**Hand-over note: customer visit, assembly and packing cells**

The customer builds standard cells that pick parts from a conveyor and set them into trays on the other side. They need a floor-mounted four-axis SCARA robot arm, about 300 a year. It is a middle-priced product: cost matters, but a stopped cell costs them more.

What the cell asks for:

- Reach 800 mm. Nearest pick 300 mm from the base axis. At least 210° of sweep at full reach.
- Payload 10 kg including the gripper, with its centre of mass up to 100 mm below the end of the tool shaft.
- At least 180 mm of vertical stroke, with the shaft's end coming down to 240 mm above the bed or lower. Tool rotation at least 300° each way.
- With full payload: 4.5 m/s horizontally, 0.9 m/s vertically, 500°/s of tool rotation.
- Repeatability ±0.05 mm horizontally.
- Two shifts a day in a dry, clean hall. No grease may drip on the goods.

What it must fit:

- Their grippers clamp on a 20 mm h7 round seat with a locating groove 14 mm from the end, a flat, and a 10 mm bore.
- The bed is 350 mm wide, with four M14 threads on a 200 mm square and two 8 mm dowels 260 mm apart.
- The guard roof is 1,500 mm above the bed. The arm with its own wiring may weigh 65 kg.
- Their separate control cabinet feeds 1,750 W of motors from 200 V three-phase, and holds the drivers and the stop circuit.
- Grippers need 15 signal wires and three 4 mm air lines on the outer arm.

What their maintenance people insist on:

- A raised load stays up when power fails, and the arm knows its position when power returns.
- If control is lost at full speed, the arm stops itself mechanically, and whatever that damages is replaced on site.
- Any motor can be changed without taking the arms apart.

---

**What the tool end feels**

I start with the links, because they set every load. I choose 450 + 350 mm. With the shoulder at 225°/s (3.93 rad/s) and the elbow at 360°/s (6.28 rad/s), the tool moves at 0.8 × 3.93 + 0.35 × 6.28 = 5.3 m/s. Stretched out, 10 kg then pulls outward with 10 × (3.93² × 0.45 + 10.21² × 0.35) = 434 N. Two equal links of 400 mm would make that 479 N and put 31% more load inertia on the elbow, so the outer link is the short one. An elbow range of ±145° brings the tool in to 259 mm from the base axis, and ±120° at the shoulder gives 240° of sweep.

Only the tool shaft moves vertically. Lifting the whole arm on a column would mean about 42 kg with the load, and at 30 m/s² that asks 42 × 39.8 = 1.7 kN. The shaft with its carriage and load is about 12 kg and asks 0.48 kN.

A gear with one arcminute of play would move the tool 0.23 mm at 800 mm, several times the allowed error. That rules out ordinary planetary gears. All three turning axes get strain wave units with built-in crossed-roller bearings.

The shoulder has a 750 W motor and a size 32 unit of 81:1. It gives 2.39 × 81 × 0.7 = 135 N·m, which I rate at 130, with a peak of 395. The stretched arm with load has roughly 16 kg·m², so the peak gives 25 rad/s², or 20 m/s² at the tool. I design the tool end for 250 N sideways.

The elbow has 400 W, size 25 and 51:1: 44 N·m rated and 127 peak, against about 2.5 kg·m². That reaches full speed in about 0.12 s. The arms turn about upright axes, so gravity can't drive them and neither joint needs a holding brake.

The elbow's motor stands in the outer arm and its gear is sunk 57 mm into the end of the inner arm. Placed on top of the beam, the gear would raise the outer arm by as much.

**Keeping the tool shaft upright**

The tool shaft is a 20 mm ball spline. A 200 W motor turns it through a belt and a hollow size 20 unit of 31:1, with 13 N·m rated. A 10 kg disc 200 mm across has 0.05 kg·m² and needs 5 N·m for 100 rad/s².

Tilt is harder. 434 N outward and 250 N sideways make 501 N. With the shaft down and the load 100 mm below its end, the lever to the unit's bearing is 506 mm: 254 N·m, where its bearing is allowed 187. The next size is 110 mm across, and the outer arm is only 110 mm wide outside. So the spindle below the gear runs in a second bearing, a 6811, 126 mm lower in a cast sleeve. Taken as a simple couple, that bearing carries 501 × 506 / 126 = 2.0 kN of its 8.1 kN at rest. Its outer ring floats endwise, so the upper bearing alone sets the height. Two spline nuts end to end take 211 N·m of the 450 allowed at rest. The hollow shaft itself sees 501 N × 366 mm = 183 N·m at the lower nut, about 250 MPa before its ball grooves count. That must still be checked against its maker's limit; if it is too much, the shaft has to be thicker above its seat.

A ball screw of 20 mm lead stands 60 mm behind the shaft, driven 1:1 by a 400 W motor: 1.27 × 2π / 0.02 × 0.9 = 359 N, rated at 350, with a peak of 1,050. The offset load puts 0.48 kN × 60 mm = 29 N·m on the carriage. A size 12 rail with two blocks 35 mm apart takes it at 0.83 kN a block, of 2.8 allowed, so the ball nut only pushes. A spring-applied 2 N·m brake sits on the screw itself. It holds 628 N against 117 N, even with a broken belt.

**Stopping without control**

With the shoulder alone at full speed, the stretched arm carries ½ × 16 × 3.93² = 124 J. With the elbow at full speed too, the load by itself has ½ × 10 × 5.3² = 140 J, and each pin's share is still to be calculated. A rigid stop would pass the shock into the gear. I use soft S355 pins in urethane sleeves. At peak torque the shoulder's 20 mm pin sees 5.5 kN at 29 mm, about 200 MPa, and stays straight. In a crash it bends over its free length and limits the force, which I estimate at up to 24 kN. Pin, sleeve and holder come out together, from above at the shoulder and from below at the elbow, with both arms in place. The lift meets 10 mm urethane rings 2 mm past its stroke.

**Castings, bar and sheet**

At 300 a year, die-casting tools for pieces this large wouldn't pay, and the inner arm is a closed box that can't be milled from one block. Pedestal, inner arm, outer frame and sleeve are sand castings in A356, with 1° of draft and 2 mm of stock or more on the main machined faces. The inner beam is 107 mm deep with 8 mm walls. If the lift presses down on an obstacle at its peak, an estimated 710 N·m over its 114 cm³ gives 6 MPa, so stiffness and casting thickness govern it.

Stop holders, stop rings and spindle are C45. The lift tower is milled 6061. The covers are laser-cut 5052 sheet: two rolled halves and one bent top plate, which need no forming tools. Motors, gears, screw, spline, rail, bearings, belts and brake are bought.

**One loop of cable**

Wires through the joints would need hollow gears with the motors set aside on belts. I keep the motors on the joint axes and take everything over the top in one 25 mm conduit, from a cable tower behind the column to the outer arm. Leads and air tubes fill 261 of 441 by the squares of their diameters, 59% of the 21 mm bore; I allow 60%. One keyed 48-pole plug low at the back takes both cabinet cables. The motors' encoders keep their position without power.

**Building and servicing**

The shoulder drive is built on the bench and lowered onto the pedestal's deck, then the inner arm is bolted on. The outer arm is completed separately: elbow drive, roll gear with spindle, sleeve, lift tower, shaft, motors. It is bolted on from below, and harness and covers follow.

At shoulder and elbow the lip seal runs on the gear's hub, not on the motor shaft. To change the shoulder motor, a key reaches its shaft screw through the hub, and the motor leaves through a 120 × 236 mm window in the column. Gear and grease stay. The elbow's screw is reached from below, and its motor lifts out above once the cover is off, as do the other two.

**Check against the note**

- Reach 800 mm, nearest pick 259 mm, sweep 240°: met.
- Stroke 200 mm, shaft end down to 212 mm, tool rotation ±360°: met.
- Speeds 5.3 m/s, 1.0 m/s and 580°/s: met by motor speed and ratio; with full payload to be tested.
- Payload 10 kg, 100 mm below the shaft: to be tested. I estimate about 576 N·m on the shoulder bearing, of 580 allowed in motion, and 239 of 258 at the elbow. Margins of 1% and 7% on estimates leave this open: both moments must be worked out again from weighed parts, and if one is over, the lift's 30 m/s² must come down or that gear go up a size.
- Repeatability, two-shift life and freedom from drips: to be tested. Seals close both joint gears. At the sleeve a round wiper can't fill the shaft's two ball grooves, which are 1.3 mm deep, so that is where I would expect a drip. The lower spline nut therefore has an end seal shaped to the grooves, which works there because the nut turns with the shaft; it adds some drag to the lift.
- Tool seat (20 h7, groove at 14 mm, flat, 10 mm bore) and bed pattern (M14 on 200 mm, 8 mm dowels 260 mm apart): met. The foot is 316 mm across; the cable tower and its plug stand out behind it, from 68 mm up.
- Roof: met. Even folded into a hairpin, the conduit's 1,080 mm can't rise above 1.33 m.
- Mass: 54 kg, plus about 3 kg of harness, both estimates: met.
- Motor power 1,750 W at 200 V, 15 wires and three air lines: met. The conduit has no room for more.
- Load held and position kept without power: met. Shoulder and elbow can be pushed by hand when off.
- Mechanical stopping: to be tested at shoulder, elbow and lift, where a hard crash costs a pin at either joint. The lift's urethane rings should recover, and they need to: they encircle the ball screw, so changing one means dismantling the lift. If a crash marks them, they must become split rings that go in from the side. Missed for tool rotation, which has no mechanical stop. Before release the spindle needs one that leaves at least ±300° of the ±360° and can be replaced on site, and it must pass the same test. Those 600° are more than a turn, so one fixed pin won't do: a loose dog has to be carried between a dog on the spindle and one that stands still. Its place, its way out and its strength have to be worked out, for the 2.6 J of the 10 kg disc at 580°/s, the motor's share through the gear and the drive's peak of 27 N·m. The model still lacks this stop.
- Motor change with the arms in place: met.
- Price: not costed; castings and bought drives need quotes for 300 a year.

design.py (build123d, millimetres) builds the pieces and their assembly, and ends with product, the parts list, where each made piece names the folder of its shop programs. Its other words: bodies: what moves as one, the first standing still; joins: how the copies of a body hold; joints: a tree, each at 0 in the pose drawn; stops: copies that meet at the end of a range; couples: gears, screws, belts and cables; cables: drawn only; order: each copy with the way it comes from, and how far; show: about six seconds of the product at work; stands: false if it is held, hung or bolted down; mounted: what a wall, door or bench holds; carries: the load of its use; yearly: how many are made in a year; spec: the ratings, loads, sizes and flows of such a product; drives: what moves each axis; tools: tool points with their payload; tolerances: datums, sizes and fits that matter, by piece. Part 1 of 4:

FILE: design.py
import math
from collections import namedtuple
from functools import cache

from build123d import *


def polar(radius, angle):
    return radius * math.cos(math.radians(angle)), radius * math.sin(math.radians(angle))


def ring(diameter, count, first=0):
    """The places on a bolt circle."""
    return [polar(diameter / 2, first + 360 * k / count) for k in range(count)]


def paired(xs, y):
    """Places to both sides of the centre line."""
    return [(x, side * y) for x in xs for side in (-1, 1)]


def shifted(places, x):
    return [(x + u, v) for u, v in places]


# ---------------------------------------------------------------- axes
INNER_LINK, OUTER_LINK = 450, 350
STROKE = 200
SHOULDER_ANGLE, ELBOW_ANGLE = 26, -45
SHOULDER_RANGE, ELBOW_RANGE, ROLL_RANGE = 120, 145, 360
SHOULDER_RATIO, ELBOW_RATIO, ROLL_RATIO, SCREW_LEAD = 81, 51, 31, 20
HUB_LEVEL, FRAME_LEVEL, TOOL_LEVEL = 480, 600, 412  # above the floor

# ---------------------------------------------------------------- shop sizes
PITCH = {3: 0.5, 4: 0.7, 5: 0.8, 6: 1, 8: 1.25, 10: 1.5}  # ISO 261 coarse
CLEAR = {3: 3.4, 4: 4.5, 5: 5.5, 6: 6.6, 8: 9, 10: 11}  # ISO 273 medium
THREAD_DEEP = {3: 9, 4: 10, 5: 15, 6: 16, 8: 16}  # of blind threads, unless named
WALL_TAP, HATCH_TAP = 5, 6  # blind M4 in a thin wall
DRILL_POINT, JIG_POINT = 140, 118
FIT, LEAD_IN = 0.04, 0.5  # play of a spigot, chamfer at a seat's mouth
EDGE_BREAK = 0.3  # of the cut edges that a hand meets: milled on the castings, brushed on the large sheets
DRAFT, STOCK = 1, 2  # of the sand castings
SLANT = math.tan(math.radians(DRAFT))
SKIN, PANEL = 1.5, 2  # sheet gauges; bends have an inside radius of one gauge
DOWEL, DOWEL_LONG, DOWEL_DEEP = 4, 12, 6.2  # ISO 2338 4 x 12
OUT_PILOT, OUT_DOWEL_SUNK = 5, 9  # at a gear's output the pilot centres the arm 2 before the dowel enters
DOWEL_SLOT, OUT_SLOT_DEEP = (6, DOWEL + FIT), 4  # a dowel that only clocks a piece lies in a slot, which points at the pilot or the other dowel
CLINCH_HOLE, STUD_HOLE = 5.4, 4  # self-clinching nut and stud M4
FLOAT, SHIM, SHIM_BORE = 0.5, 0.5, 27  # end play of a floating bearing; shim under a clamped pair
TAG_T, TAG_REACH, TAG_BARREL, LOCK_WASHER_T = 0.8, 14, 4.5, 0.5  # ring terminal M4 and its toothed washer
SENSOR_D, SENSOR_PITCH, SENSOR_LONG = 5, 0.5, 36
BLOCK_SENSOR, SENSOR_EYE, SENSOR_SCREW, SENSOR_TAIL = (23, 8, 7.4), 4, 13, 4  # its end and its screw, from the sensing spot
PASSING_GAP, SIDE_GAP = 1, 1.5  # every flag passes its sensor: a round one's face, a block's side
CLIP_HOLE, CLIP_DEEP, CLIP_EYE = 4, 7, 4  # push-in clip for a lead

# ---------------------------------------------------------------- bought drives: catalogue sizes
Servo = namedtuple("Servo", "square corners flange body encoder pilot bolts screw shaft reach key key_long end_screw")
SERVO_750 = Servo(80, 104, 8, 125, 35, 70, 90, 6, 19, 40, 6, 20, 6)
SERVO_400 = Servo(60, 80, 7, 108, 32, 50, 70, 5, 14, 30, 5, 16, 5)
SERVO_200 = SERVO_400._replace(body=80)
PILOT_HIGH, SOCKET_OUT, SOCKET_HIGH, PLUG_LONG = 3, 10, 14, 18
# Hat-type units, whose crossed-roller bearings allow 580 and 258 N m of tilt in motion, and over 2,400 and 1,000 N m at rest.
Gear = namedtuple("Gear", "flange flange_t body ring length spigot teeth race output pilot hub hub_out web case_bolts out_bolts case_screw out_screw out_depth dowel case_seal out_seal")
SIZE_32 = Gear(142, 24, 110, 42, 57, 90, 81, 111, 110, 60, 35, 18, 16, ring(132, 12, 15), ring(88, 8, 22.5), 5, 10, 13, 44, 100, 64)
SIZE_25 = Gear(110, 21, 85, 34, 46, 67, 63, 85, 70, 40, 25, 11, 13, ring(102, 12), ring(58, 8, 22.5), 4, 6, 11, 29, 76, 42)
BRIM_T = 4
SPIGOT_HIGH, WEB_T, CORD = 3, 4, 2
CORD_GROOVE = (2.7, 1.5)  # wide and deep: 25% squeeze, 78% full
ROLL_FLANGE, ROLL_FLANGE_T, ROLL_SPIGOT, ROLL_OUTPUT, ROLL_DROP, ROLL_PILOT = 90, 22, 76, 70, 16, 45
ROLL_INPUT, ROLL_BORE, ROLL_COLLAR = 30, 21, 34
ROLL_CASE_BOLTS, ROLL_OUT_BOLTS = ring(82, 12, 15), ring(64, 8, 22.5)
SCREW_D, BALL_D, JOURNAL, DRIVE_END, DRIVE_KEY = 20, 4, 15, 12, 4  # pulley and brake sit on like ends
NUT_D, NUT_LONG, NUT_FLANGE, NUT_FLANGE_T, NUT_FLATS = 39, 55, 62, 10, 41
NUT_BOLTS = [polar(25, a) for a in (60, 120, 240, 300)]
SHAFT_D, SHAFT_BORE, SHAFT_GROOVE, SHAFT_SEAT, SHAFT_FLAT = 20, 10, 14, 42, 1  # the seat's length, and the depth of its flat
SPLINE_D, SPLINE_LONG, SPLINE_FLANGE, SPLINE_FLANGE_T, SPLINE_BOLTS = 35, 60, 58, 9, ring(45, 4, 45)
PLAIN_NUT_LONG, SPLINE_SHIM_BORE = 50, 28
END_SEAL_D, END_SEAL_T = 26, 3  # in the lower end of the flanged spline nut
# Profile rail, size 12, with two blocks end to end, each for 2.8 kN in motion and 3.9 at rest. At 30 m/s2 the load's 29 N m about the ball screw ask 0.83 kN of each
RAIL_WIDE, RAIL_HIGH, RAIL_LONG, RAIL_PITCH, RAIL_FIRST, RAIL_SEAT = 12, 8, 280, 25, 20, (6, 4.5)
BLOCK_WIDE, BLOCK_LONG, BLOCK_UNDER, BLOCK_TOP, BLOCK_PITCH, BLOCK_TAPS, BLOCK_TAP = 27, 34.7, 3, 13, 35, paired((-7.5, 7.5), 10), 3.5
BRAKE_D, BRAKE_HIGH, BRAKE_BOLTS = 65, 22, ring(56, 3)
Bearing = namedtuple("Bearing", "bore outside wide split")
B6002 = Bearing(15, 32, 9, 20.4)  # a 7002 has the sizes of a 6002
B6811, B6811_BALL = Bearing(55, 72, 9, 61), 4.8
LOCKNUT_D, LOCKNUT_HIGH = 24, 8
GLAND_THREAD, GLAND_HOLE, GLAND_FLATS, GLAND_HIGH, GLAND_IN, CONDUIT_D = 32, 32.5, 46, 45, 16, 25
# Circular connector, shell size 24, 48 poles
COUPLER_HOLE, COUPLER_FLANGE, COUPLER_T, COUPLER_BOLTS = 36, 45, 3, paired((-17.5, 17.5), 17.5)
COUPLER_THREAD, COUPLER_OUT, COUPLER_IN, COUPLER_BORE, INLET_HIGH, LEAD_D = 38, 16, 14, 32, 44, 13
UNION_THREAD, UNION_IN, TUBE_D = 12, 14, 4
SOCKET_SHELL, SOCKET_CUT, SOCKET_PITCH, SOCKET_HOLE = (10.7, 27.5), (11.4, 28.8), 33.3, 3.2  # D-sub DA-15 to IEC 60807: rear shell, cut-out, jack posts
SOCKET_BOLTS = paired([0], SOCKET_PITCH / 2)

# ---------------------------------------------------------------- pedestal (from the floor)
FOOT_R, FOOT_T, FOOT_FALL, FOOT_BLEND = 158, 21, 2.5, 8
ANCHORS, ANCHOR_D, ANCHOR_SEAT, ANCHOR_LEVEL = paired((-100, 100), 100), 16, 26, 17  # for M14 cap screws on ISO 7092 washers
FOOT_DOWELS, FOOT_DOWEL = paired([0], 130), (8, 10)  # locate the robot on its bed; size and depth
COLUMN_R, COLUMN_TOP = 101.5, 478
COLUMN_OPEN = 330  # degrees of its rim that a hand reaches; the tower hides the rest
COLUMN_BORE, WELL_R = 86.5, 91.5  # radii below and above the deck
DECK_TOP, DECK_T, DECK_BORE, DECK_SEAT = 412, 24, 112, 178
DECK_CIRCLE, DECK_DOWEL, DECK_EARTHS = 158, (-66, 0), [(-COLUMN_R - 1, y, 398) for y in (12, -12)]
DECK_BOLTS = [polar(DECK_CIRCLE / 2, side * a) for a in (162, 126, 100, 60, 20) for side in (-1, 1)]  # the first two go through the stop's raised sector
TOWER_HALF, TOWER_BACK, TOWER_FRONT, TOWER_BOTTOM, TOWER_TOP = 36, -178, -109, 68, 570
TOWER_WALL, TOWER_CORNER, LEDGE, WEB_BACK = 9, 12, 475, -148
TOWER_GLAND, TOWER_KEEPER = (-138, 0), 225
NUT_SEAT = (42, 7)  # under the gland: across and high
TOWER_TAPS = [(-150, 157), *((x, z) for x in (-173, -120) for z in (171, 524))]
BRACKET_SCREWS, BRACKET_LEVEL = (-164, -134), 440
WINDOW_WIDE, WINDOW_HIGH, WINDOW_LEVEL = 120, 236, 196
DOOR_HIGH, DOOR_ANGLE, DOOR_SCREW_ANGLE, DOOR_SCREW_SPAN = 290, 54, 49, 270
DOOR_SCREWS = [(a, WINDOW_LEVEL + h * DOOR_SCREW_SPAN / 2) for a in (-DOOR_SCREW_ANGLE, DOOR_SCREW_ANGLE) for h in (-1, 1)]
PORT_LEVEL, PORT_D, PORT_DEEP, PORT_HEAD = 420, 25, 11.5, 36
# On the rear panel: x is the height above the floor, y runs across
PANEL_SCREWS = paired((84, 240, 398, 554), 31.5)
INLET_AT, EARTH_STUD, REAR_UNIONS = (102, 0), (133, 0), [(150, -13), (176, -13), (150, 13)]
REAR_SOCKET = (290, 0)
GUIDE_WIDE, GUIDE_LEG, GUIDE_LONG, GUIDE_HOLE, GUIDE_DROP = 54, 26, 50, 30, 17
KEEPER_WIDE, KEEPER_HIGH, KEEPER_FOOT, KEEPER_SCREW = 12, 26, 16, 33

# ---------------------------------------------------------------- motor adapters and stops
# Each lip seal runs on the hub of the wave generator, so a motor comes out and goes in with its key, and gear and seal stay
Adapter = namedtuple("Adapter", "flange flange_t spigot play cavity seal seal_t")
SHOULDER_ADAPTER, ELBOW_ADAPTER = Adapter(176, 16, DECK_BORE, 0.15, 60, 47, 7), Adapter(SIZE_25.flange, 13, 84, FIT, 40, 35, 7)
# Each stop is an S355 pin in a urethane sleeve, met just past the range. The drive's peak torque (5.5 and 2.6 kN) bends it with 205 and 210 MPa, and leaves it straight.
# Struck at full speed with 10 kg, the pin bends over its free length: that limits the force on dog, stop and gear.
# Shoulder: 124 J at 16 to 24 kN, at rest by 128 degrees, short of the cable tower. Elbow: 50 J at 8 to 10 kN, at rest by 157, before the sleeve meets the beam.
# The pin stands in a steel holder, which lies in a pocket under two screws. Its window passes the bent pin with its sleeve, so all three are renewed with the arm in place
Pin = namedtuple("Pin", "d radius seat free struck buffer bowed")  # bowed: holder and window curve about the joint's axis
SHOULDER_PIN, ELBOW_PIN = Pin(20, 72, 25, 20, 18, 32, True), Pin(16, 50, 22, 25, 14, 26, False)
PIN_PRESS, PIN_HEAD, PIN_SWAY = 0.04, (24, 3), 11  # the sway is how far a bent pin's tip may stand aside
HOLDER_PLAY, HOLDER_PULLER, PULLER_TAP, HEAD_SEAT = 0.2, 19, 12, (14, 9)  # an M6 puller thread that far from the pin; counterbore for an M8 cap screw
STOP_R, STOP_RING, STOP_HIGH, STOP_ANGLE = (58, 88), 20, 49, SHOULDER_RANGE + 1
STOP_REBATE, STOP_SENSOR_HOLE = (SIZE_32.flange + 1, SIZE_32.flange_t + 6), SENSOR_D + 1  # the rebate clears the gear and its screws: across and high
STOP_DOWELS, STOP_DOWEL, STOP_DOWEL_LONG = [polar(DECK_CIRCLE / 2, a) for a in (-144, 144)], 10, 30  # each lies on the line of one blow
STOP_DOWEL_HOLE, STOP_DOWEL_DEEP = STOP_DOWEL + 0.05, STOP_DOWEL_LONG / 2 + 0.2  # both dowels are tight in the adapter, and the ring slips over them
ELBOW_DOG_BORE, ELBOW_DOG_T, ELBOW_DOG_ANGLE, ELBOW_DOG_HIGH = SIZE_25.body + 2, 7, 18, 28
BUMPER, BUMPER_T, OVERTRAVEL = (35, 25), 10, 2  # the lift's 15 J crush a bumper by 5; metal meets after 7
# The origins of shoulder, elbow and lift lie at one end of their axes, so that each is always sought the same way
SHOULDER_SENSOR, SENSOR_WELL = polar(77, SHOULDER_RANGE - 6), 14
ELBOW_SENSOR_R, ELBOW_FLAG_ANGLE, FLAG_PIN = 61, ELBOW_RANGE - 2, (5, 12)

# ---------------------------------------------------------------- inner arm (from the hub's underside)
HUB_R, HUB_HIGH, HUB_PARTING = 102.5, 118, 58
BEAM_BOTTOM, BEAM_TOP, BEAM_HALF, END_R, BEAM_BLEND, BEAM_EDGE = 4, 111, 67.5, 63, 25, 4
BEAM_WALL, HUB_BORE, HUB_RECESS = 8, 90, 180
HUB_WEB = DECK_TOP + SHOULDER_ADAPTER.flange_t + SIZE_32.length - HUB_LEVEL
HUB_WEB_T, HUB_SEAT = 18, 114
# Through a cored hole on each gear's axis, shut by an end cap, a key reaches the screw that holds the motor in its gear
HUB_EYE, HUB_PLUG, END_EYE, END_PLUG, PLUG_T, PLUG_SEAT = 46, 52, 26, 32, 7, 8
HUB_CAP_SCREWS = ring(193, 2)
BOSS_X, BOSS_D, BOSS_HIGH, BOSS_PLUG = 262, 25, 4, (21, 2, 10)  # its plug: the head across and high, and the shank
END_BOSS_R, END_BOSS_BACK, END_BOTTOM, END_PAD_T = 60, 72, 2, 8  # the pad under the elbow
POCKET_D, END_FLOOR_T, END_POCKET, END_FLAT, END_SEAT, END_CAP_SCREWS = 112, 18, 90, 39, 12, paired([38], 38) + paired([-62], 50)
CHANNEL_DEEP, CHANNEL_BORE = 8, SIZE_25.output + 1  # in which the elbow's dog swings

# ---------------------------------------------------------------- outer frame (from its underside, x from the elbow)
ARM_HALF, SEAM, LIP_TOP, FRAME_PARTING = 55, 70, 83, 3
RING_R, RING_DROP, RING_FLARE = 61, 7, 12
ROOM_HALF, FLOOR_T, ELBOW_FLOOR, SLEEVE_PAD = 46, 10, 15, 1
END_FLOOR = FRAME_LEVEL - RING_DROP - ELBOW_ADAPTER.flange_t - SIZE_25.length - HUB_LEVEL
HATCH_AT, HATCH_SIZE, HATCH_SCREWS = (74, 33), (64, 31), [(-27, 11), (27, -3)]
PROBE_AT, PROBE_D = (-10, 0), 20  # behind the hatch, to look at the roll belt and the elbow's sensor
PEEP_LEVEL, PEEP_D, PEEP_HEAD = 32, 14, 19
USER_TAPS = [(316, 7), (316, 22)]
SCREW_X, LIFT_BELT, ROLL_BELT, BELT_PITCH, BELT_WIDE = 290, 320, 650, 5, 10  # S5M belts
LIFT_TEETH, ROLL_TEETH, PULLEY_LEVEL = 20, 32, 41  # the motors' pulleys end flush with their shafts
# On these upright shafts every pulley has a flange under its belt, and each motor's pulley a second one above it
Pulley = namedtuple("Pulley", "teeth bore key hub on_motor screws")  # screws: the angles of the set screws in its hub
LIFT_PULLEY, ROLL_MOTOR_PULLEY = (Pulley(teeth, SERVO_400.shaft, SERVO_400.key, 26, True, (90,)) for teeth in (LIFT_TEETH, ROLL_TEETH))
SCREW_PULLEY, ROLL_GEAR_PULLEY = Pulley(LIFT_TEETH, DRIVE_END, DRIVE_KEY, 0, False, ()), Pulley(ROLL_TEETH, ROLL_INPUT, 0, 42, False, (0, 90))
LIFT_MOTOR_X = SCREW_X - (LIFT_BELT - LIFT_TEETH * BELT_PITCH) / 2
ROLL_MOTOR_X = OUTER_LINK - (ROLL_BELT - ROLL_TEETH * BELT_PITCH) / 2
PULLEY_FACE, PULLEY_RIM, PULLEY_HUB, END_WASHER, BELT_SLACK = 12, 2, 10, (18, 5.3, 2), 12
GROOVE, GROOVE_DEEP, TOOTH_HIGH, CORD_LINE = 3.25, 1.77, 1.91, 0.48  # S5M, ISO 13050
POST_TOP, POST_D, POST_Y = 66, 16, 38
PLATE_SIZE, PLATE_T, PLATE_SLOT, PLATE_SCREWS = (68, 90), 5, 11, paired((-18, 18), POST_Y)
PLATE_BOLTS = shifted(PLATE_SCREWS, ROLL_MOTOR_X) + shifted(PLATE_SCREWS, LIFT_MOTOR_X)

# ---------------------------------------------------------------- lift tower (x from the ball screw)
TOWER_WIDE, BASE_ENDS, BASE_T = 90, (-57, 22), 21
HEAD_ENDS, HEAD_STEP, HEAD_NOSE, HEAD_NEAR, HEAD_T = (-33, 33), 4, 32, 23, 12
BASE_BOLTS, BASE_DOWELS, BASE_EARTH = paired((-38, 12), POST_Y), paired([-50], POST_Y), (-44, 0)
# The near front bolt comes from under the frame, and goes on through the foot into the rail's cheek
TIE_BOLT, FOOT_BOLTS, TIE_SEAT, TIE_TAP = BASE_BOLTS[2], BASE_BOLTS[:2] + BASE_BOLTS[3:], (12, 9), 14
POSTS = [*((x, POST_D + 2) for x, _ in PLATE_BOLTS[::2] + shifted(BASE_BOLTS[2:3], SCREW_X)), (SCREW_X - 44, POST_D + 14)]  # on the frame: x and width
CHEEK_X, CHEEK_WIDE, CHEEK_T, CHEEK_LONG, CHEEK_BOLT = -13, 30, 10, 282, 9
CHEEK_Y = (TOWER_WIDE - CHEEK_T) / 2
CHEEK_BOLTS, CHEEK_DOWELS = paired((CHEEK_X - CHEEK_BOLT, CHEEK_X + CHEEK_BOLT), CHEEK_Y), paired([CHEEK_X], CHEEK_Y)
HEAD_LEVEL = POST_TOP + BASE_T + CHEEK_LONG
# The near cheek is wider and thicker, and carries the guide rail against a shoulder on its front edge
RAIL_CHEEK, RAIL_X, RAIL_Y, RAIL_FROM, RAIL_TAP = (50, 15), 20, -38, POST_TOP + BASE_T + 2, 8
RAIL_HOLES = [(x, 0) for x in range(RAIL_FIRST, RAIL_LONG, RAIL_PITCH)]
BEARING_LIP, CAP_SIZE, CAP_T, CAP_BOLTS = BUMPER[1], 42, 3, paired((-15.5, 15.5), 15.5)
CARRIAGE_TOP = HEAD_LEVEL - BUMPER_T - OVERTRAVEL - NUT_FLANGE_T
CARRIAGE_T, CARRIAGE_BACK, CARRIAGE_HALF, CARRIAGE_NOSE = 24, -24, 31, 23
OFFSET = OUTER_LINK - SCREW_X
# The saddle joins both guide blocks to an ear on the carriage; its middle lies that far under the carriage's top
SADDLE_T, SADDLE_LONG, SADDLE_DROP, SADDLE_SEAT, SADDLE_TAPS = 10, 62, 18, (6, 5), (5.5, 18.5)
EAR_X, EAR_LONG, EAR_Y, CARRIAGE_NEAR, NOTCH = RAIL_X + BLOCK_TOP + SADDLE_T, 27, -50, 29, (21.5, -19, 5.5)  # the notch passes rail and blocks: x, y and radius
NUT_FLOAT = 0.4  # the rail places the carriage, so the ball nut finds its screw before it is bolted tight
FLAG_T, LIFT_EYE, CHEEK_CLIPS = 2, 32.5, (330, 210)
# The flags are vanes, which their sensors see over the top 12 of the stroke and all the overtravel
LIFT_FLAG, LIFT_VANE, LIFT_FLAG_HOLES = (30.5, HEAD_NOSE + BLOCK_SENSOR[2] + SIDE_GAP + FLAG_T), (36, 40, 14), [(18, 0), (30, 0)]  # the vane's foot, leg and width
VANE_R, VANE_HIGH, VANE_WIDE = OFFSET - HEAD_ENDS[1] - BLOCK_SENSOR[2] - SIDE_GAP, 32, 8
PAIR_SEAT, FLOATING_SEAT = 2 * B6002.wide + SHIM, B6002.wide + 2 * FLOAT
BOARD_SIZE, BOARD_T, BOARD_LEVEL, BOARD_SPAN, SPACER_LONG = (90, 44), 1.6, 150, 34, 8
BOARD_SCREWS = paired((-CHEEK_Y, CHEEK_Y), BOARD_SPAN / 2)
BOARD_PLUGS = {"elbow": (-24, -13), "lift": (-24, 13), "roll": (-10, 13), "brake": (24, 13), "harness": (10, -13)}

# ---------------------------------------------------------------- sleeve (downward from its top)
SLEEVE_TOP_R, SLEEVE_END_R, SLEEVE_LONG, LUG_R, LUG_OUT, LUG_HIGH = 45.5, 42, 125, 9, 46.5, 12
SLEEVE_CORE, SLEEVE_BORE, SLEEVE_BOLTS = 67, B6811.outside, ring(82, 3)
SLEEVE_SEAT, SLEEVE_RELIEF, SLEEVE_RAMP = 28, SLEEVE_BORE + 1, 2  # the length of the 6811's H7 seat; above it a wider bore passes the bearing, and a ramp leads it in
LID_T, LID_RIM, LID_HUB, WIPER_D, WIPER_T = 3, 8, 3, 26, 4
# The spindle hangs on the roll gear's crossed-roller bearing, and its lower end runs in a 6811 whose outer ring floats in the sleeve: the two take the tool's tilting moment as a couple
SPINDLE_LONG, SPINDLE_FLANGE_T, SPINDLE_NECK, SPINDLE_COLLAR, COLLAR_LONG, SPINDLE_LIP = 107, 7, 46, 57.5, 23, 31
# The 6811's k5 seat is a little longer than its ring, so that the spline nut's flange keeps the ring and still bears on the spindle
SPINDLE_SEAT, SPINDLE_SEAT_LONG, SEAT_UNDERCUT = B6811.bore + 0.01, B6811.wide + 0.2, (1.5, 54.5)  # the undercut at its shoulder: wide and across
NUT_STACK = SPLINE_LONG - SPLINE_FLANGE_T + PLAIN_NUT_LONG

# ---------------------------------------------------------------- cover (as the outer frame)
LOW_TOP, TALL_TOP, SLOPE_FROM, RISER_X, SLOPE = 260, 409, 131, 252, 30
STEP_TOP = LOW_TOP + (RISER_X - SLOPE_FROM) * math.tan(math.radians(SLOPE))
COVER_R, SEAM_GAP = ARM_HALF - SKIN, 0.6
SKIRT_SCREWS, SKIRT_LEVEL, SEAM_ANGLE = (5, 115, 235, 345), 76, 9.5
REAR_SEAM, FRONT_SEAM = (164, 248), (182, 289, 398)
SEAM_POST_WIDE, SEAM_POST_DEEP, END_SCREW = 30, 12, 47.5
TAB_WIDE, TAB_LONG, TAB_SCREW = 14, 17, 46  # folded in under the top plate
RELIEF = 4  # slits beside each tab's bend
LOW_TABS, SLOPE_TABS, RISER_TAB, TALL_TABS = (12, 120), (19, 122), 369, (265, 338)
TABS = [*((x, LOW_TOP, 0) for x in LOW_TABS),
        *((SLOPE_FROM + polar(s, SLOPE)[0], LOW_TOP + polar(s, SLOPE)[1], SLOPE) for s in SLOPE_TABS),
        (RISER_X, RISER_TAB, 90),
        *((x, TALL_TOP, 0) for x in TALL_TABS)]  # x, z and the slant of the edge
# On the slope: x runs uphill
ARM_GLAND, ARM_KEEPER, ARM_UNIONS, ARM_SOCKET = (83, 0), 235, [(42, y) for y in (-24, 0, 24)], (20, 0)
ARM_EARTH = (88, 36)  # a flush stud

FLIP = Rot(180, 0, 0)
ON_SLOPE = Pos(SLOPE_FROM, 0, LOW_TOP) * Rot(0, -SLOPE, 0) * Pos(0, 0, SKIN)
ON_REAR = Location(Plane((TOWER_BACK - PANEL, 0, 0), x_dir=(0, 0, 1), z_dir=(-1, 0, 0)))
UP = (Align.CENTER, Align.CENTER, Align.MIN)
DOWN = (Align.CENTER, Align.CENTER, Align.MAX)


# ================================================================ features
def level(places, z, turn=Location()):
    return [Pos(x, y, z) * turn for x, y in places]


def radial(radius, angle, z, x=0):
    """A place on an upright cylinder about (x, 0), with its z pointing outward."""
    return Pos(x, 0, z) * Rot(0, 0, angle) * Pos(radius, 0, 0) * Rot(0, 90, 0)


def beside(x, y, z):
    """A place on a side wall, with its z pointing outward."""
    return Pos(x, y, z) * Rot(-math.copysign(90, y), 0, 0)


def beyond(centre, reach, angle):
    return centre[0] + polar(reach, angle)[0], centre[1] + polar(reach, angle)[1]


def outline(corners, plane=Plane.XY):
    """A sketch through corners (u, v), or (u, v, radius) where they are round."""
    with BuildSketch(plane) as sketch:
        with BuildLine():
            Polyline([c[:2] for c in corners], close=True)
        make_face()
        for u, v, radius in (c for c in corners if len(c) > 2):
            fillet(sketch.vertices().sort_by_distance((u, v, 0))[0], radius)
    return sketch.sketch


def both_sides(half):
    """An outline from the corners of its +y half."""
    return outline([(x, -y, r) for x, y, r in half] + half[::-1])


def turned(corners, mode=Mode.ADD, arc=360):
    """Revolves the half section (r, z) about Z."""
    return revolve(outline(corners, Plane.XZ), Axis.Z, arc, mode=mode)


def tube(outside, bore, bottom, top, mode=Mode.ADD):
    return turned([(bore / 2, bottom), (outside / 2, bottom), (outside / 2, top), (bore / 2, top)], mode)


def point(d, angle=DRILL_POINT):
    """The length of a drill's point."""
    return d / 2 / math.tan(math.radians(angle / 2))


@cache
def cutter(*corners, arc=360):
    with BuildPart() as tool:
        turned(corners, arc=arc)
    return tool.part


def sink(places, *corners):
    with Locations(*places):
        add(cutter(*corners), mode=Mode.SUBTRACT)


def through(places, d, depth, above=0):
    sink(places, (0, above), (d / 2, above), (d / 2, -depth), (0, -depth))


def seat(places, d, depth):
    """A bore with a flat floor and a lead-in."""
    sink(places, (0, 0), (d / 2 + LEAD_IN, 0), (d / 2, -LEAD_IN), (d / 2, -depth), (0, -depth))


def tap_drill(size, depth=None):
    """The size of the drill for a blind thread, how deep its full diameter goes, and the thread's depth."""
    depth = depth or THREAD_DEEP[size]
    return size - PITCH[size], depth + 3 * PITCH[size], depth


def tapped(places, size, depth=None):
    d, deep, depth = tap_drill(size, depth)
    sink(places, (0, 1), (size / 2, 1), (size / 2, -depth), (d / 2, -depth), (d / 2, -deep), (0, -deep - point(d)))


def dowel_drill(size=DOWEL, depth=DOWEL_DEEP):
    """The size of the drill for a blind reamed hole, and how deep its full diameter goes."""
    return size - 0.2, depth + 0.6


def dowelled(places, size=DOWEL, depth=DOWEL_DEEP):
    d, deep = dowel_drill(size, depth)
    sink(places, (0, 1), (size / 2, 1), (size / 2, -depth), (d / 2, -depth), (d / 2, -deep), (0, -deep - point(d)))


def dowel_slot():
    with BuildSketch() as slot:
        SlotOverall(*DOWEL_SLOT)
    return slot.sketch


def slotted(place, depth):
    """A dowel's slot along the place's x."""
    extrude(place * dowel_slot(), amount=depth, dir=-Plane(place).z_dir, mode=Mode.SUBTRACT)


def broken_rim(place, radius, arc=360):
    """Breaks the outer edge of a round face, over that arc about the place's x."""
    with Locations(place * Rot(0, 0, -arc / 2)):
        add(cutter((radius - EDGE_BREAK - 1, 1), (radius + 1, 1), (radius + 1, -EDGE_BREAK - 1), arc=arc), mode=Mode.SUBTRACT)


def jig_drilled(places, d, depth):
    sink(places, (0, 1), (d / 2, 1), (d / 2, -depth), (0, -depth - point(d, JIG_POINT)))


def o_ring_groove(place, bore):
    wide, deep = CORD_GROOVE
    sink([place], (bore / 2, 0), (bore / 2 + wide, 0), (bore / 2 + wide, -deep), (bore / 2, -deep))


def keyway(d, wide, bottom, top):
    """DIN 6885 keyway in a hub, on +x."""
    with Locations((0, 0, bottom)):
        Box(d / 2 + keyway_depth(wide), wide, top - bottom, align=(Align.MIN, Align.CENTER, Align.MIN), mode=Mode.SUBTRACT)


def keyway_depth(wide):
    return wide / 2 - 0.2


def key_at(d, wide, z):
    """Where a DIN 6885 key lies in its shaft, on +x."""
    return radial(d / 2 - wide / 2 - 0.5, 0, z)


def motor_key_at(servo):
    return key_at(servo.shaft, servo.key, servo.reach - 1 - servo.key_long / 2)


def motor_bolts(servo):
    return ring(servo.bolts, 4, 45)


def out_dowel(gear):
    return gear.dowel, 0


def motor_face(gear, servo):
    """How far behind the gear's flange the motor's face lies."""
    return servo.reach - gear.web


# ================================================================ base
@cache
def pedestal_casting():
    """The outside as cast, lying on its side, with stock on the faces that are machined."""
    lean = TOWER_HALF * SLANT
    with BuildPart() as casting:
        with BuildSketch() as waist:
            Circle(COLUMN_R)
            Polygon((WEB_BACK, 0), (WEB_BACK + lean, -TOWER_HALF), (0, -TOWER_HALF), (0, TOWER_HALF), (WEB_BACK + lean, TOWER_HALF), align=None)
            fillet([v for v in waist.vertices() if WEB_BACK + 5 < v.X < 0 and abs(v.Y) > 1], 10)
        extrude(amount=LEDGE)
        turned([(0, -2.5 * STOCK), (FOOT_R, -2.5 * STOCK), (FOOT_R, FOOT_T - FOOT_FALL, 3), (COLUMN_R, FOOT_T, FOOT_BLEND),
                (COLUMN_R, COLUMN_TOP + 2 * STOCK), (0, COLUMN_TOP + 2 * STOCK)])
        toe, low = TOWER_HALF + FOOT_BLEND + 1, FOOT_T - FOOT_FALL - 0.5
        blend = [(toe, 0), (toe, low), (TOWER_HALF, low + 1, FOOT_BLEND), (TOWER_HALF, 2 * FOOT_T)]
        extrude(outline(blend + [(-c[0], *c[1:]) for c in blend[::-1]], Plane.YZ.offset(-WELL_R + 10)), amount=WEB_BACK + WELL_R - 4, dir=(1, 0, 0))
        back, top, front = TOWER_BACK - STOCK - lean, TOWER_TOP + STOCK + lean, TOWER_FRONT - TOWER_CORNER - 2
        extrude(outline([(back, TOWER_BOTTOM), (front, TOWER_BOTTOM), (front, top), (back, top)], Plane.XZ), amount=TOWER_HALF, both=True, taper=DRAFT)
        nose = [(front - 2, -TOWER_HALF), (TOWER_FRONT - lean, -TOWER_HALF, TOWER_CORNER), (TOWER_FRONT, 0), (TOWER_FRONT - lean, TOWER_HALF, TOWER_CORNER), (front - 2, TOWER_HALF)]
        extrude(outline(nose, Plane.XY.offset(LEDGE)), amount=TOWER_TOP + STOCK - LEDGE, dir=(0, 0, 1))
    return casting.part


@cache
def pedestal_core(prints=10):
    """The room inside: the column with its deck, the cable tower and both windows."""
    neck, under = DECK_BORE / 2 - STOCK, DECK_TOP - DECK_T
    back, floor, roof, wall = TOWER_BACK - prints, TOWER_BOTTOM + TOWER_WALL, TOWER_TOP - TOWER_WALL - STOCK, -COLUMN_R - 1
    with BuildPart() as duct:
        section = [(back, floor), (WEB_BACK + TOWER_WALL, floor, 5), (WEB_BACK + TOWER_WALL, FOOT_T, 5), (-neck, FOOT_T), (-neck, under - 12), (wall, under - 12, 5),
                   (wall, LEDGE - TOWER_WALL, 5), (TOWER_FRONT - TOWER_WALL, LEDGE - TOWER_WALL, 5), (TOWER_FRONT - TOWER_WALL, roof, 4), (back, roof)]
        extrude(outline(section, Plane.XZ), amount=TOWER_HALF - TOWER_WALL, both=True)
        sides = duct.edges().group_by(Axis.Y)
        fillet([e for e in sides[0] + sides[-1] if back + 1 < e.center().X < -neck - 1], 2.5)
    with BuildPart() as core:
        turned([(0, -prints), (COLUMN_BORE, -prints), (COLUMN_BORE, under - 2, 6), (neck, under, 3), (neck, DECK_TOP + STOCK + 1),
                (WELL_R, DECK_TOP + STOCK, 3), (WELL_R, COLUMN_TOP + prints), (0, COLUMN_TOP + prints)])
        add(duct.part)
        with BuildSketch(Plane.XZ):
            with Locations((0, WINDOW_LEVEL)):
                RectangleRounded(WINDOW_WIDE, WINDOW_HIGH, 20)
        extrude(amount=COLUMN_R + prints, both=True)
    return core.part


def door_screws(side, radius=COLUMN_R):
    return [radial(radius, side + a, z) for a, z in DOOR_SCREWS]


ON_DECK_EARTHS = [Pos(*at) * Rot(0, -90, 0) for at in DECK_EARTHS]
ON_TOWER_TAPS, TOWER_TAP_MOUTH = [beside(x, -TOWER_HALF, z) for x, z in TOWER_TAPS], 4 + 2 * EDGE_BREAK


@cache
def pedestal_faced():
    with BuildPart() as faced:
        add(pedestal_casting())
        add(pedestal_core(), mode=Mode.SUBTRACT)
        split(bisect_by=Plane.XY, keep=Keep.TOP)
        split(bisect_by=Plane.XY.offset(TOWER_TOP), keep=Keep.BOTTOM)
        split(bisect_by=Plane.YZ.offset(TOWER_BACK), keep=Keep.TOP)
        tube(2 * COLUMN_R + 4, 0, COLUMN_TOP, COLUMN_TOP + 10, Mode.SUBTRACT)
    return faced.part


def tower_rims(pedestal):
    """The outlines of the tower's top and of its back."""
    return pedestal.faces().sort_by(Axis.Z)[-1].outer_wire(), pedestal.faces().sort_by(Axis.X)[0].outer_wire()


def make_pedestal():
    with BuildPart() as pedestal:
        add(pedestal_faced())
        chamfer([edge for rim in tower_rims(pedestal) for edge in rim.edges()], EDGE_BREAK)
        broken_rim(FLIP, FOOT_R)
        broken_rim(Pos(0, 0, COLUMN_TOP), COLUMN_R, COLUMN_OPEN)
        seat(level(ANCHORS, ANCHOR_LEVEL), ANCHOR_D, FOOT_T)
        through(level(ANCHORS, ANCHOR_LEVEL), ANCHOR_SEAT, 0, above=6)
        dowelled(level(FOOT_DOWELS, 0, FLIP), *FOOT_DOWEL)
        tube(DECK_SEAT, 0, DECK_TOP, DECK_TOP + 10, Mode.SUBTRACT)
        seat([Pos(0, 0, DECK_TOP)], DECK_BORE, DECK_T + 2)
        tapped(level(DECK_BOLTS, DECK_TOP), 8)
        through(level([SHOULDER_SENSOR], DECK_TOP), SENSOR_WELL, DECK_T + 8)
        dowelled(level([DECK_DOWEL], DECK_TOP))
        through(level([TOWER_GLAND], TOWER_TOP), GLAND_HOLE, TOWER_WALL + 1)
        through(level([TOWER_GLAND], TOWER_TOP - TOWER_WALL), *NUT_SEAT)
        through(level([beyond(TOWER_GLAND, KEEPER_SCREW, TOWER_KEEPER)], TOWER_TOP), 4, TOWER_WALL + STOCK + 2)
        tapped([ON_REAR * p for p in level(PANEL_SCREWS, -PANEL)], 4)
        tapped(door_screws(-90) + door_screws(90) + ON_DECK_EARTHS, 4)
        jig_drilled([radial(COLUMN_R, -90, PORT_LEVEL)], PORT_D, PORT_DEEP)
        through([beside(x, -TOWER_HALF, BRACKET_LEVEL) for x in BRACKET_SCREWS], CLEAR[4], TOWER_WALL + 1)
        tapped(ON_TOWER_TAPS, 4, WALL_TAP)
        sink(ON_TOWER_TAPS, (0, 0), (TOWER_TAP_MOUTH / 2, 0), (0, -TOWER_TAP_MOUTH / 2))
    return pedestal.part


def make_pedestal_cover():
    """Rolled to the column, about +x."""
    with BuildPart() as cover:
        with BuildSketch(Plane.XZ.rotated((0, 0, -DOOR_ANGLE))):
            with Locations((COLUMN_R + SKIN / 2, WINDOW_LEVEL)):
                Rectangle(SKIN, DOOR_HIGH)
        revolve(axis=Axis.Z, revolution_arc=2 * DOOR_ANGLE)
        chamfer(cover.faces().sort_by(SortBy.AREA)[-1].edges(), EDGE_BREAK)
        through(door_screws(0), CLEAR[4], 1, above=SKIN + 1)
    return cover.part


def socket_cutout():
    """The D-sub's cut-out, with open slots for its jack posts."""
    with BuildSketch() as cutout:
        Rectangle(*SOCKET_CUT)
        SlotCenterToCenter(SOCKET_PITCH, SOCKET_HOLE, rotation=90)
    return cutout.sketch


def rear_holes():
    return [(PANEL_SCREWS + [EARTH_STUD], CLEAR[4]), ([INLET_AT], COUPLER_HOLE), (shifted(COUPLER_BOLTS, INLET_AT[0]), CLEAR[3]), (REAR_UNIONS, UNION_THREAD + 0.3)]


def rear_plan():
    with BuildSketch() as plan:
        with Locations(((TOWER_BOTTOM + TOWER_TOP) / 2, 0)):
            RectangleRounded(TOWER_TOP - TOWER_BOTTOM, 2 * TOWER_HALF, 2)
        for places, d in rear_holes():
            with Locations(*places):
                Circle(d / 2, mode=Mode.SUBTRACT)
        with Locations(REAR_SOCKET):
            add(socket_cutout(), mode=Mode.SUBTRACT)
    return plan.sketch


def make_rear_panel():
    with BuildPart() as panel:
        extrude(rear_plan(), amount=-PANEL)
        chamfer([edge for face in panel.faces().filter_by(Plane.XY) for edge in face.outer_wire().edges()], EDGE_BREAK)
    return panel.part


def angle_bracket(foot, leg, wide, t):
    """A bent L: its foot along +x, its leg up +z, the outside faces on z = 0 and x = 0."""
    extrude(outline([(0, 0, 2 * t), (foot, 0), (foot, t), (t, t, t), (t, leg), (0, leg)], Plane.XZ), amount=wide / 2, both=True)


GUIDE_X = TOWER_GLAND[0] - 6
GUIDE_EYE = (TOWER_HALF - TOWER_WALL + 1, GUIDE_X - TOWER_GLAND[0])
GUIDE_NUTS = [Pos(PANEL, GUIDE_X - x, GUIDE_DROP) * Rot(0, 90, 0) for x in BRACKET_SCREWS]


def make_harness_guide():
    with BuildPart() as guide:
        angle_bracket(GUIDE_LONG, GUIDE_LEG, GUIDE_WIDE, PANEL)
        through(level([GUIDE_EYE], PANEL), GUIDE_HOLE, PANEL)
        through(GUIDE_NUTS, CLINCH_HOLE, PANEL)
    return guide.part


def make_gland_keeper():
    """Stands against a flat of the gland, so that the swinging conduit can't unscrew it."""
    with BuildPart() as keeper:
        angle_bracket(KEEPER_FOOT, KEEPER_HIGH, KEEPER_WIDE, SKIN)
        through([Pos(KEEPER_SCREW - GLAND_FLATS / 2, 0, SKIN)], CLEAR[4], SKIN)
    return keeper.part


def adapter_section(adapter, gear, servo):
    """Outside and bore, from the gear's face (z = 0) down to the motor's."""
    c, back = LEAD_IN, -motor_face(gear, servo)
    flange, spigot, recess = adapter.flange / 2, (adapter.spigot - adapter.play) / 2, -SPIGOT_HIGH - 0.2
    pilot, lip = back + PILOT_HIGH + 0.5, back + PILOT_HIGH + 2
    outside = [(flange - c, 0), (flange, -c), (flange, c - adapter.flange_t), (flange - c, -adapter.flange_t), (spigot, -adapter.flange_t), (spigot, back + c), (spigot - c, back)]
    bore = [(gear.spigot / 2 + c, 0), (gear.spigot / 2, -c), (gear.spigot / 2, recess), (adapter.cavity / 2, recess), (adapter.cavity / 2, lip + adapter.seal_t),
            (adapter.seal / 2 + c, lip + adapter.seal_t), (adapter.seal / 2, lip + adapter.seal_t - c), (adapter.seal / 2, lip), (gear.hub / 2 + 2, lip), (gear.hub / 2 + 2, pilot)]
    rear = [(servo.pilot / 2 + c, back), (servo.pilot / 2, back + c), (servo.pilot / 2, pilot), (gear.hub / 2 + 2, pilot)]
    return outside, bore, rear


def adapter_blank(adapter, gear, servo, depth):
    outside, bore, rear = adapter_section(adapter, gear, servo)
    turned(outside + rear + bore[-2::-1])
    tapped(level(motor_bolts(servo), -motor_face(gear, servo), FLIP), servo.screw, depth)


SHOULDER_MOTOR_TAP, ELBOW_MOTOR_TAP, GREASE_TAP = 12, 8.5, 10
GREASE_PORT = radial(SHOULDER_ADAPTER.flange / 2, -90, PORT_LEVEL - DECK_TOP - SHOULDER_ADAPTER.flange_t)
GREASE_DEEP = (SHOULDER_ADAPTER.flange - SHOULDER_ADAPTER.cavity) / 2 + 1


def make_shoulder_adapter():
    t = SHOULDER_ADAPTER.flange_t
    with BuildPart() as adapter:
        adapter_blank(SHOULDER_ADAPTER, SIZE_32, SERVO_750, SHOULDER_MOTOR_TAP)
        through(level(SIZE_32.case_bolts, 0), SIZE_32.case_screw, t)
        through(level(DECK_BOLTS, 0), CLEAR[8], t)
        through(level(STOP_DOWELS, 0), STOP_DOWEL, t)
        through(level([SHOULDER_SENSOR], 0), SENSOR_D, t)
        dowelled(level([(DECK_DOWEL[0], 0)], -t, FLIP))
        through([GREASE_PORT], 5, GREASE_DEEP)
        through([GREASE_PORT], 6, GREASE_TAP)
    return adapter.part


def make_elbow_adapter():
    with BuildPart() as adapter:
        adapter_blank(ELBOW_ADAPTER, SIZE_25, SERVO_400, ELBOW_MOTOR_TAP)
        through(level(SIZE_25.case_bolts, 0), CLEAR[SIZE_25.case_screw], ELBOW_ADAPTER.flange_t)
    return adapter.part


def make_buffer(size, high):
    with BuildPart() as buffer:
        tube(*size, 0, high)
    return buffer.part


def stop_plan():
    """The sector that the dog may not enter; its ends lie square to the way of the dog's buffer."""
    inner, outer = STOP_R
    with BuildSketch() as plan:
        Circle(outer)
        Circle(inner, mode=Mode.SUBTRACT)
        for side in (-1, 1):
            with Locations(Rot(0, 0, side * STOP_ANGLE) * Pos(0, side * (SHOULDER_PIN.buffer / 2 + outer))):
                Rectangle(3 * outer, 2 * outer, mode=Mode.INTERSECT)
    return plan.sketch


def make_shoulder_stop():
    """A steel ring under all ten deck screws, with a raised sector; 25 of solid steel lie behind each struck face.
    The screws grip it with 19 kN. Without their help, 24 kN would shear a hardened dowel with 305 MPa and press the adapter with 150."""
    with BuildPart() as stop:
        extrude(stop_plan(), amount=STOP_HIGH)
        tube(2 * STOP_R[1], STOP_REBATE[0], 0, STOP_RING)
        tube(STOP_REBATE[0], 0, 0, STOP_REBATE[1], Mode.SUBTRACT)
        through(level(DECK_BOLTS, STOP_HIGH), CLEAR[8], STOP_HIGH)
        through(level(DECK_BOLTS[:2], STOP_HIGH), *HEAD_SEAT)
        through(level([SHOULDER_SENSOR], STOP_RING), STOP_SENSOR_HOLE, STOP_RING)
        dowelled(level(STOP_DOWELS, 0, FLIP), STOP_DOWEL_HOLE, STOP_DOWEL_DEEP)
    return stop.part


def pin_long(pin):
    return pin.seat + pin.free + pin.struck


def pin_section(pin):
    """From the struck end, which has a lead-in, to the seated end on z = 0."""
    r, tip = (pin.d + PIN_PRESS) / 2, pin_long(pin)
    return [(r - 0.5, tip), (r, tip - 1.5), (r, 0)]


def make_shoulder_dog():
    """Pressed through its holder, up to its head; its tip trips the origin sensor."""
    r, high = PIN_HEAD[0] / 2, PIN_HEAD[1]
    with BuildPart() as dog:
        turned([(0, pin_long(SHOULDER_PIN)), *pin_section(SHOULDER_PIN), (r, 0), (r, -high), (0, -high)])
    return dog.part


def make_elbow_stop_pin():
    """Pressed into its holder, flush."""
    with BuildPart() as pin:
        turned([(0, pin_long(ELBOW_PIN)), *pin_section(ELBOW_PIN), (0, 0)])
    return pin.part


def holder_wide(pin):
    return pin.buffer + 1


def holder_bolt(pin):
    """How far a holder's screws stand from its pin: beyond the ends of the window."""
    return PIN_SWAY + holder_wide(pin) / 2 + CLEAR[8]


def aside(pin, way):
    """The place that far from a pin, along its holder."""
    return beyond((-pin.radius, 0), pin.radius, math.degrees(way / pin.radius)) if pin.bowed else (0, way)


def holder_screws(pin):
    return [aside(pin, side * holder_bolt(pin)) for side in (-1, 1)]


def pin_slot(pin, half, more=0):
    """A slot about the pin, as wide as its holder and so much more, whose round ends have their centres that far from the pin."""
    with BuildSketch() as slot:
        if pin.bowed:
            with BuildLine(mode=Mode.PRIVATE) as middle:
                ThreePointArc(aside(pin, -half), (0, 0), aside(pin, half))
            SlotArc(middle.edge(), holder_wide(pin) + more)
        else:
            SlotCenterToCenter(2 * half, holder_wide(pin) + more, rotation=90)
    return slot.sketch


def holder_plan(pin, more=0):
    return pin_slot(pin, holder_bolt(pin) - 3, more)


def window_plan(pin):
    return pin_slot(pin, PIN_SWAY)

def make_holder(pin):
    """The heads of its screws are on z = 0, and the pin stands out of its top. The pocket's ends take the blow, and the screws its tipping moment: 7 and 4 kN."""
    with BuildPart() as holder:
        extrude(holder_plan(pin), amount=pin.seat, dir=(0, 0, 1))
        chamfer(holder.edges().group_by(Axis.Z)[-1], LEAD_IN)
        through([FLIP], pin.d, pin.seat)
        through(level(holder_screws(pin), 0, FLIP), CLEAR[8], pin.seat)
        through(level(holder_screws(pin), 0, FLIP), *HEAD_SEAT)
        tapped(level([aside(pin, HOLDER_PULLER)], 0, FLIP), 6, PULLER_TAP)
    return holder.part


def make_shoulder_holder():
    return make_holder(SHOULDER_PIN)


def make_elbow_holder():
    return make_holder(ELBOW_PIN)


def buffer_size(pin):
    """Outside and bore of a sleeve, which is stretched over its pin."""
    return pin.buffer, pin.d - 0.5


SHOULDER_BUFFER_HIGH, ELBOW_BUFFER_HIGH = (pin.free + pin.struck - 1 for pin in (SHOULDER_PIN, ELBOW_PIN))


def make_shoulder_buffer():
    return make_buffer(buffer_size(SHOULDER_PIN), SHOULDER_BUFFER_HIGH)


def make_elbow_buffer():
    return make_buffer(buffer_size(ELBOW_PIN), ELBOW_BUFFER_HIGH)


def make_lift_bumper():
    return make_buffer(BUMPER, BUMPER_T)


# ================================================================ inner arm
HUB_FLOOR, END_UNDER, CHANNEL = HUB_WEB + HUB_WEB_T, END_FLOOR - END_FLOOR_T, END_FLOOR - CHANNEL_DEEP
SHOULDER_DOG, ELBOW_STOP = (SHOULDER_PIN.radius, 0), (INNER_LINK - ELBOW_PIN.radius, 0)
# The floors of the holders' pockets, where the pins leave them
DOG_ROOT, PIN_ROOT = DECK_TOP + SHOULDER_ADAPTER.flange_t + STOP_HIGH - HUB_LEVEL + SHOULDER_PIN.free, BEAM_BOTTOM + ELBOW_PIN.seat
DOG_TOP = DOG_ROOT + SHOULDER_PIN.seat
ELBOW_FLAG = beyond((INNER_LINK, 0), ELBOW_SENSOR_R, ELBOW_FLAG_ANGLE)
BOSS_TAP, BOSS_IN = 16, 12  # for a DIN 580 M8 eye, whose shank is 13


def beam_plan(wall):
    """The beam's outline at the parting, that far inside its skin; it flares into the hub."""
    half, end = BEAM_HALF - wall, END_R - wall
    with BuildSketch(Plane.XY.offset(HUB_PARTING)) as plan:
        with Locations((INNER_LINK, 0)):
            Circle(end)
        taper = math.degrees(math.asin((half - end) / INNER_LINK))
        heel, toe = polar(half, 90 - taper), beyond((INNER_LINK, 0), end, 90 - taper)
        Polygon((heel[0], -heel[1]), (toe[0], -toe[1]), toe, heel, align=None)
        if not wall:
            Circle(HUB_R - 1)
            fillet([v for v in plan.vertices() if 0 < v.X < HUB_R], BEAM_BLEND)
    return plan.sketch


def hub_radius(z):
    return HUB_R - abs(z - HUB_PARTING) * SLANT


def end_pad(inset=0):
    """Under the elbow: round at the arm's end, and square where it runs back past the stop's holder."""
    r = END_BOSS_R - inset
    with BuildSketch() as plan:
        with BuildLine():
            Polyline((0, r), (inset - END_BOSS_BACK, r), (inset - END_BOSS_BACK, -r), (0, -r))
            ThreePointArc((0, -r), (r, 0), (0, r))
        make_face()
        fillet(plan.vertices().group_by(Axis.X)[0], 10 - inset)
    return plan.sketch


def end_hollow():
    """Under the elbow, for the gear's screws; beside that, and less deep, the rough pocket for the stop's holder."""
    with BuildPart() as hollow:
        with BuildSketch(Plane.XY.offset(-STOCK)) as plan:
            with Locations((INNER_LINK, 0)):
                Circle(END_POCKET / 2 - 1)
            split(bisect_by=Plane.YZ.offset(INNER_LINK - END_FLAT - 1), keep=Keep.TOP)
            fillet(plan.vertices().group_by(Axis.X)[0], 8)
        extrude(amount=END_UNDER, taper=1.5 * DRAFT)
        fillet(hollow.edges().group_by(Axis.Z)[-1], 3)
        with BuildSketch(Plane.XY.offset(-STOCK)):
            with Locations(ELBOW_STOP):
                add(holder_plan(ELBOW_PIN, -2 * STOCK))
            with Locations((INNER_LINK, 0)):
                Circle(END_POCKET / 2)
            offset(amount=4)
            offset(amount=-4)
        extrude(amount=PIN_ROOT, taper=1.5 * DRAFT)
    return hollow.part


@cache
def inner_casting():
    """The outside as cast, parted at half height, with stock on the faces that are machined."""
    top, bottom = HUB_HIGH + STOCK, -STOCK
    with BuildPart() as casting:
        extrude(beam_plan(0), amount=BEAM_TOP - HUB_PARTING, taper=DRAFT)
        extrude(beam_plan(0), amount=BEAM_BOTTOM - HUB_PARTING, taper=DRAFT)
        rims = casting.edges().group_by(Axis.Z)
        fillet(rims[0] + rims[-1], BEAM_EDGE)
        turned([(0, bottom), (hub_radius(bottom), bottom), (HUB_R, HUB_PARTING), (hub_radius(top), top), (0, top)])
        with Locations((BOSS_X, 0, BEAM_TOP)):
            add(cutter((0, -1), (BOSS_D / 2 + 5, -1), (BOSS_D / 2 + 1, 0.5, 3), (BOSS_D / 2 - 1, BOSS_HIGH + STOCK), (0, BOSS_HIGH + STOCK)))
        extrude(Pos(INNER_LINK, 0, END_BOTTOM + END_PAD_T) * end_pad(), amount=END_PAD_T + STOCK, dir=(0, 0, -1), taper=1.5 * DRAFT)
        add(end_hollow(), mode=Mode.SUBTRACT)
    return casting.part


@cache
def inner_core(prints=10):
    """The room inside: hub, beam and the pocket for the elbow's gear. At each end it stands on a print below, and is steadied by one above."""
    web, channel, under = HUB_FLOOR + STOCK, CHANNEL + STOCK, END_UNDER - STOCK
    spigot, boss, pocket = SIZE_25.pilot / 2 + STOCK, CHANNEL_BORE / 2 + STOCK, POCKET_D / 2 - STOCK
    with BuildPart() as core:
        extrude(beam_plan(BEAM_WALL), amount=BEAM_TOP - BEAM_WALL - HUB_PARTING, taper=DRAFT)
        extrude(beam_plan(BEAM_WALL), amount=BEAM_BOTTOM + BEAM_WALL - HUB_PARTING, taper=DRAFT)
        rims = core.edges().group_by(Axis.Z)
        fillet(rims[0] + rims[-1], BEAM_EDGE)
        with Locations((INNER_LINK, 0, 0)):
            Box(2 * END_R, 3 * END_R, HUB_HIGH, align=(Align.MIN, Align.CENTER, Align.MIN), mode=Mode.SUBTRACT)
            Box(END_BOSS_BACK, 3 * END_R, CHANNEL - STOCK, align=(Align.MAX, Align.CENTER, Align.MIN), mode=Mode.SUBTRACT)
            Cylinder(pocket - 1, END_FLOOR + OUT_PILOT + STOCK, align=UP, mode=Mode.SUBTRACT)
        Cylinder(HUB_R - 1, web, align=UP, mode=Mode.SUBTRACT)
        turned([(0, -prints), (HUB_EYE / 2 - 0.03 * prints, -prints), (HUB_EYE / 2, -STOCK), (HUB_EYE / 2 + 0.5, web, 3), (HUB_BORE - 1, web, 6), (HUB_BORE, HUB_PARTING),
                (HUB_BORE - 1, HUB_HIGH + STOCK), (HUB_BORE / 2, HUB_HIGH + STOCK), (HUB_BORE / 2 - 0.03 * prints, HUB_HIGH + prints), (0, HUB_HIGH + prints)])
        with Locations((INNER_LINK, 0, 0)):
            add(cutter((0, under - prints), (END_EYE / 2 - 0.03 * prints, under - prints), (END_EYE / 2, under), (END_EYE / 2 + 0.5, END_FLOOR + OUT_PILOT + STOCK, 2),
                       (spigot, END_FLOOR + OUT_PILOT + STOCK), (spigot + 3, END_FLOOR + STOCK, 3), (boss, END_FLOOR + STOCK), (boss + 1, channel, 3), (pocket, channel, 3),
                       (pocket - 1, BEAM_TOP), (pocket / 2, BEAM_TOP), (pocket / 2 - 0.03 * prints, BEAM_TOP + prints), (0, BEAM_TOP + prints)))
        with Locations((BOSS_X, 0, BEAM_TOP - BEAM_WALL - BOSS_IN)):
            Cone(BOSS_D / 2 - 3, BOSS_D / 2, BOSS_IN + 2, align=UP, mode=Mode.SUBTRACT)
    return core.part


def holder_seat(pin, root):
    """The pocket for a stop's holder, and the window and the threads in its floor; root is that floor, with its z along the pin."""
    extrude(root * holder_plan(pin, HOLDER_PLAY), amount=pin.seat + STOCK + 1, dir=-Plane(root).z_dir, mode=Mode.SUBTRACT)
    extrude(root * window_plan(pin), amount=pin.free + pin.struck, dir=Plane(root).z_dir, mode=Mode.SUBTRACT)
    through([root * p for p in level(holder_screws(pin), 0, FLIP)], 8, pin.free + 1)


def make_inner_arm():
    end = [(INNER_LINK, 0)]
    with BuildPart() as arm:
        add(inner_casting())
        add(inner_core(), mode=Mode.SUBTRACT)
        split(bisect_by=Plane.XY, keep=Keep.TOP)
        split(bisect_by=Plane.XY.offset(HUB_HIGH), keep=Keep.BOTTOM)
        broken_rim(FLIP, hub_radius(0))
        broken_rim(Pos(0, 0, HUB_HIGH), hub_radius(HUB_HIGH))
        # Shoulder: recess, spigot and bolt circle for the size 32 gear's output, and the end cap's seat
        spigot, tip = (SIZE_32.pilot - FIT) / 2, HUB_WEB - OUT_PILOT
        turned([(spigot - LEAD_IN - 1, tip - 1), (HUB_RECESS / 2, tip - 1), (HUB_RECESS / 2, HUB_WEB), (spigot, HUB_WEB), (spigot, tip + LEAD_IN)], Mode.SUBTRACT)
        through([Pos(0, 0, HUB_FLOOR)], HUB_SEAT, 0, above=5)
        seat([Pos(0, 0, HUB_FLOOR)], HUB_PLUG, PLUG_SEAT)
        through(level(SIZE_32.out_bolts, HUB_FLOOR), CLEAR[SIZE_32.out_screw], HUB_WEB_T)
        slotted(Pos(*out_dowel(SIZE_32), HUB_WEB) * FLIP, OUT_SLOT_DEEP)
        tapped(level(HUB_CAP_SCREWS, HUB_HIGH), 4)
        holder_seat(SHOULDER_PIN, Pos(*SHOULDER_DOG, DOG_ROOT) * FLIP)
        # The boss takes a lifting eye in place of its plug
        through(level([(BOSS_X, 0)], BEAM_TOP + BOSS_HIGH), 2 * BOSS_D, 0, above=5)
        tapped(level([(BOSS_X, 0)], BEAM_TOP + BOSS_HIGH), 8, BOSS_TAP)
        # Elbow: pocket, channel, spigot and bolt circle for the size 25 gear's output, and the end cap's seat
        spigot, pocket, mouth = (SIZE_25.pilot - FIT) / 2, POCKET_D / 2, BEAM_TOP - END_FLOOR
        sink(level(end, END_FLOOR), (0, mouth + 1), (pocket + LEAD_IN + 1, mouth + 1), (pocket, mouth - LEAD_IN), (pocket, -CHANNEL_DEEP), (CHANNEL_BORE / 2, -CHANNEL_DEEP), (CHANNEL_BORE / 2, 0),
             (spigot, 0), (spigot, OUT_PILOT - LEAD_IN), (spigot - LEAD_IN, OUT_PILOT), (0, OUT_PILOT))
        o_ring_groove(Pos(INNER_LINK, 0, END_FLOOR), SIZE_25.out_seal)
        through(level(shifted(SIZE_25.out_bolts, INNER_LINK), END_FLOOR), CLEAR[SIZE_25.out_screw], END_FLOOR_T)
        through(level(shifted(SIZE_25.out_bolts, INNER_LINK), END_UNDER), END_SEAT, END_UNDER)
        slotted(Pos(INNER_LINK, 0, END_FLOOR) * Pos(*out_dowel(SIZE_25)), OUT_SLOT_DEEP)
        seat(level(end, END_UNDER - STOCK, FLIP), END_PLUG, PLUG_SEAT + STOCK)
        through(level([ELBOW_FLAG], BEAM_TOP), FLAG_PIN[0], BEAM_WALL + 1)
        extrude(Pos(INNER_LINK, 0, END_BOTTOM) * end_pad(-STOCK), amount=5, dir=(0, 0, -1), mode=Mode.SUBTRACT)
        chamfer(arm.faces().filter_by(Plane.XY).filter_by_position(Axis.Z, END_BOTTOM - 0.1, END_BOTTOM + 0.1)[0].outer_wire().edges(), EDGE_BREAK)
        tapped(level(shifted(END_CAP_SCREWS, INNER_LINK), END_BOTTOM, FLIP), 4)
        holder_seat(ELBOW_PIN, Pos(*ELBOW_STOP, PIN_ROOT))
    return arm.part


HUB_CAP_D = 203


def make_cap(plan, screws):
    with BuildPart() as cap:
        with BuildSketch():
            add(plan)
            with Locations(*screws):
                Circle(CLEAR[4] / 2, mode=Mode.SUBTRACT)
        extrude(amount=PANEL)
    return cap.part


def make_hub_cap():
    with BuildSketch() as plan:
        Circle(HUB_CAP_D / 2)
    return make_cap(plan.sketch, HUB_CAP_SCREWS)


def make_elbow_cap():
    return make_cap(end_pad(1), END_CAP_SCREWS)
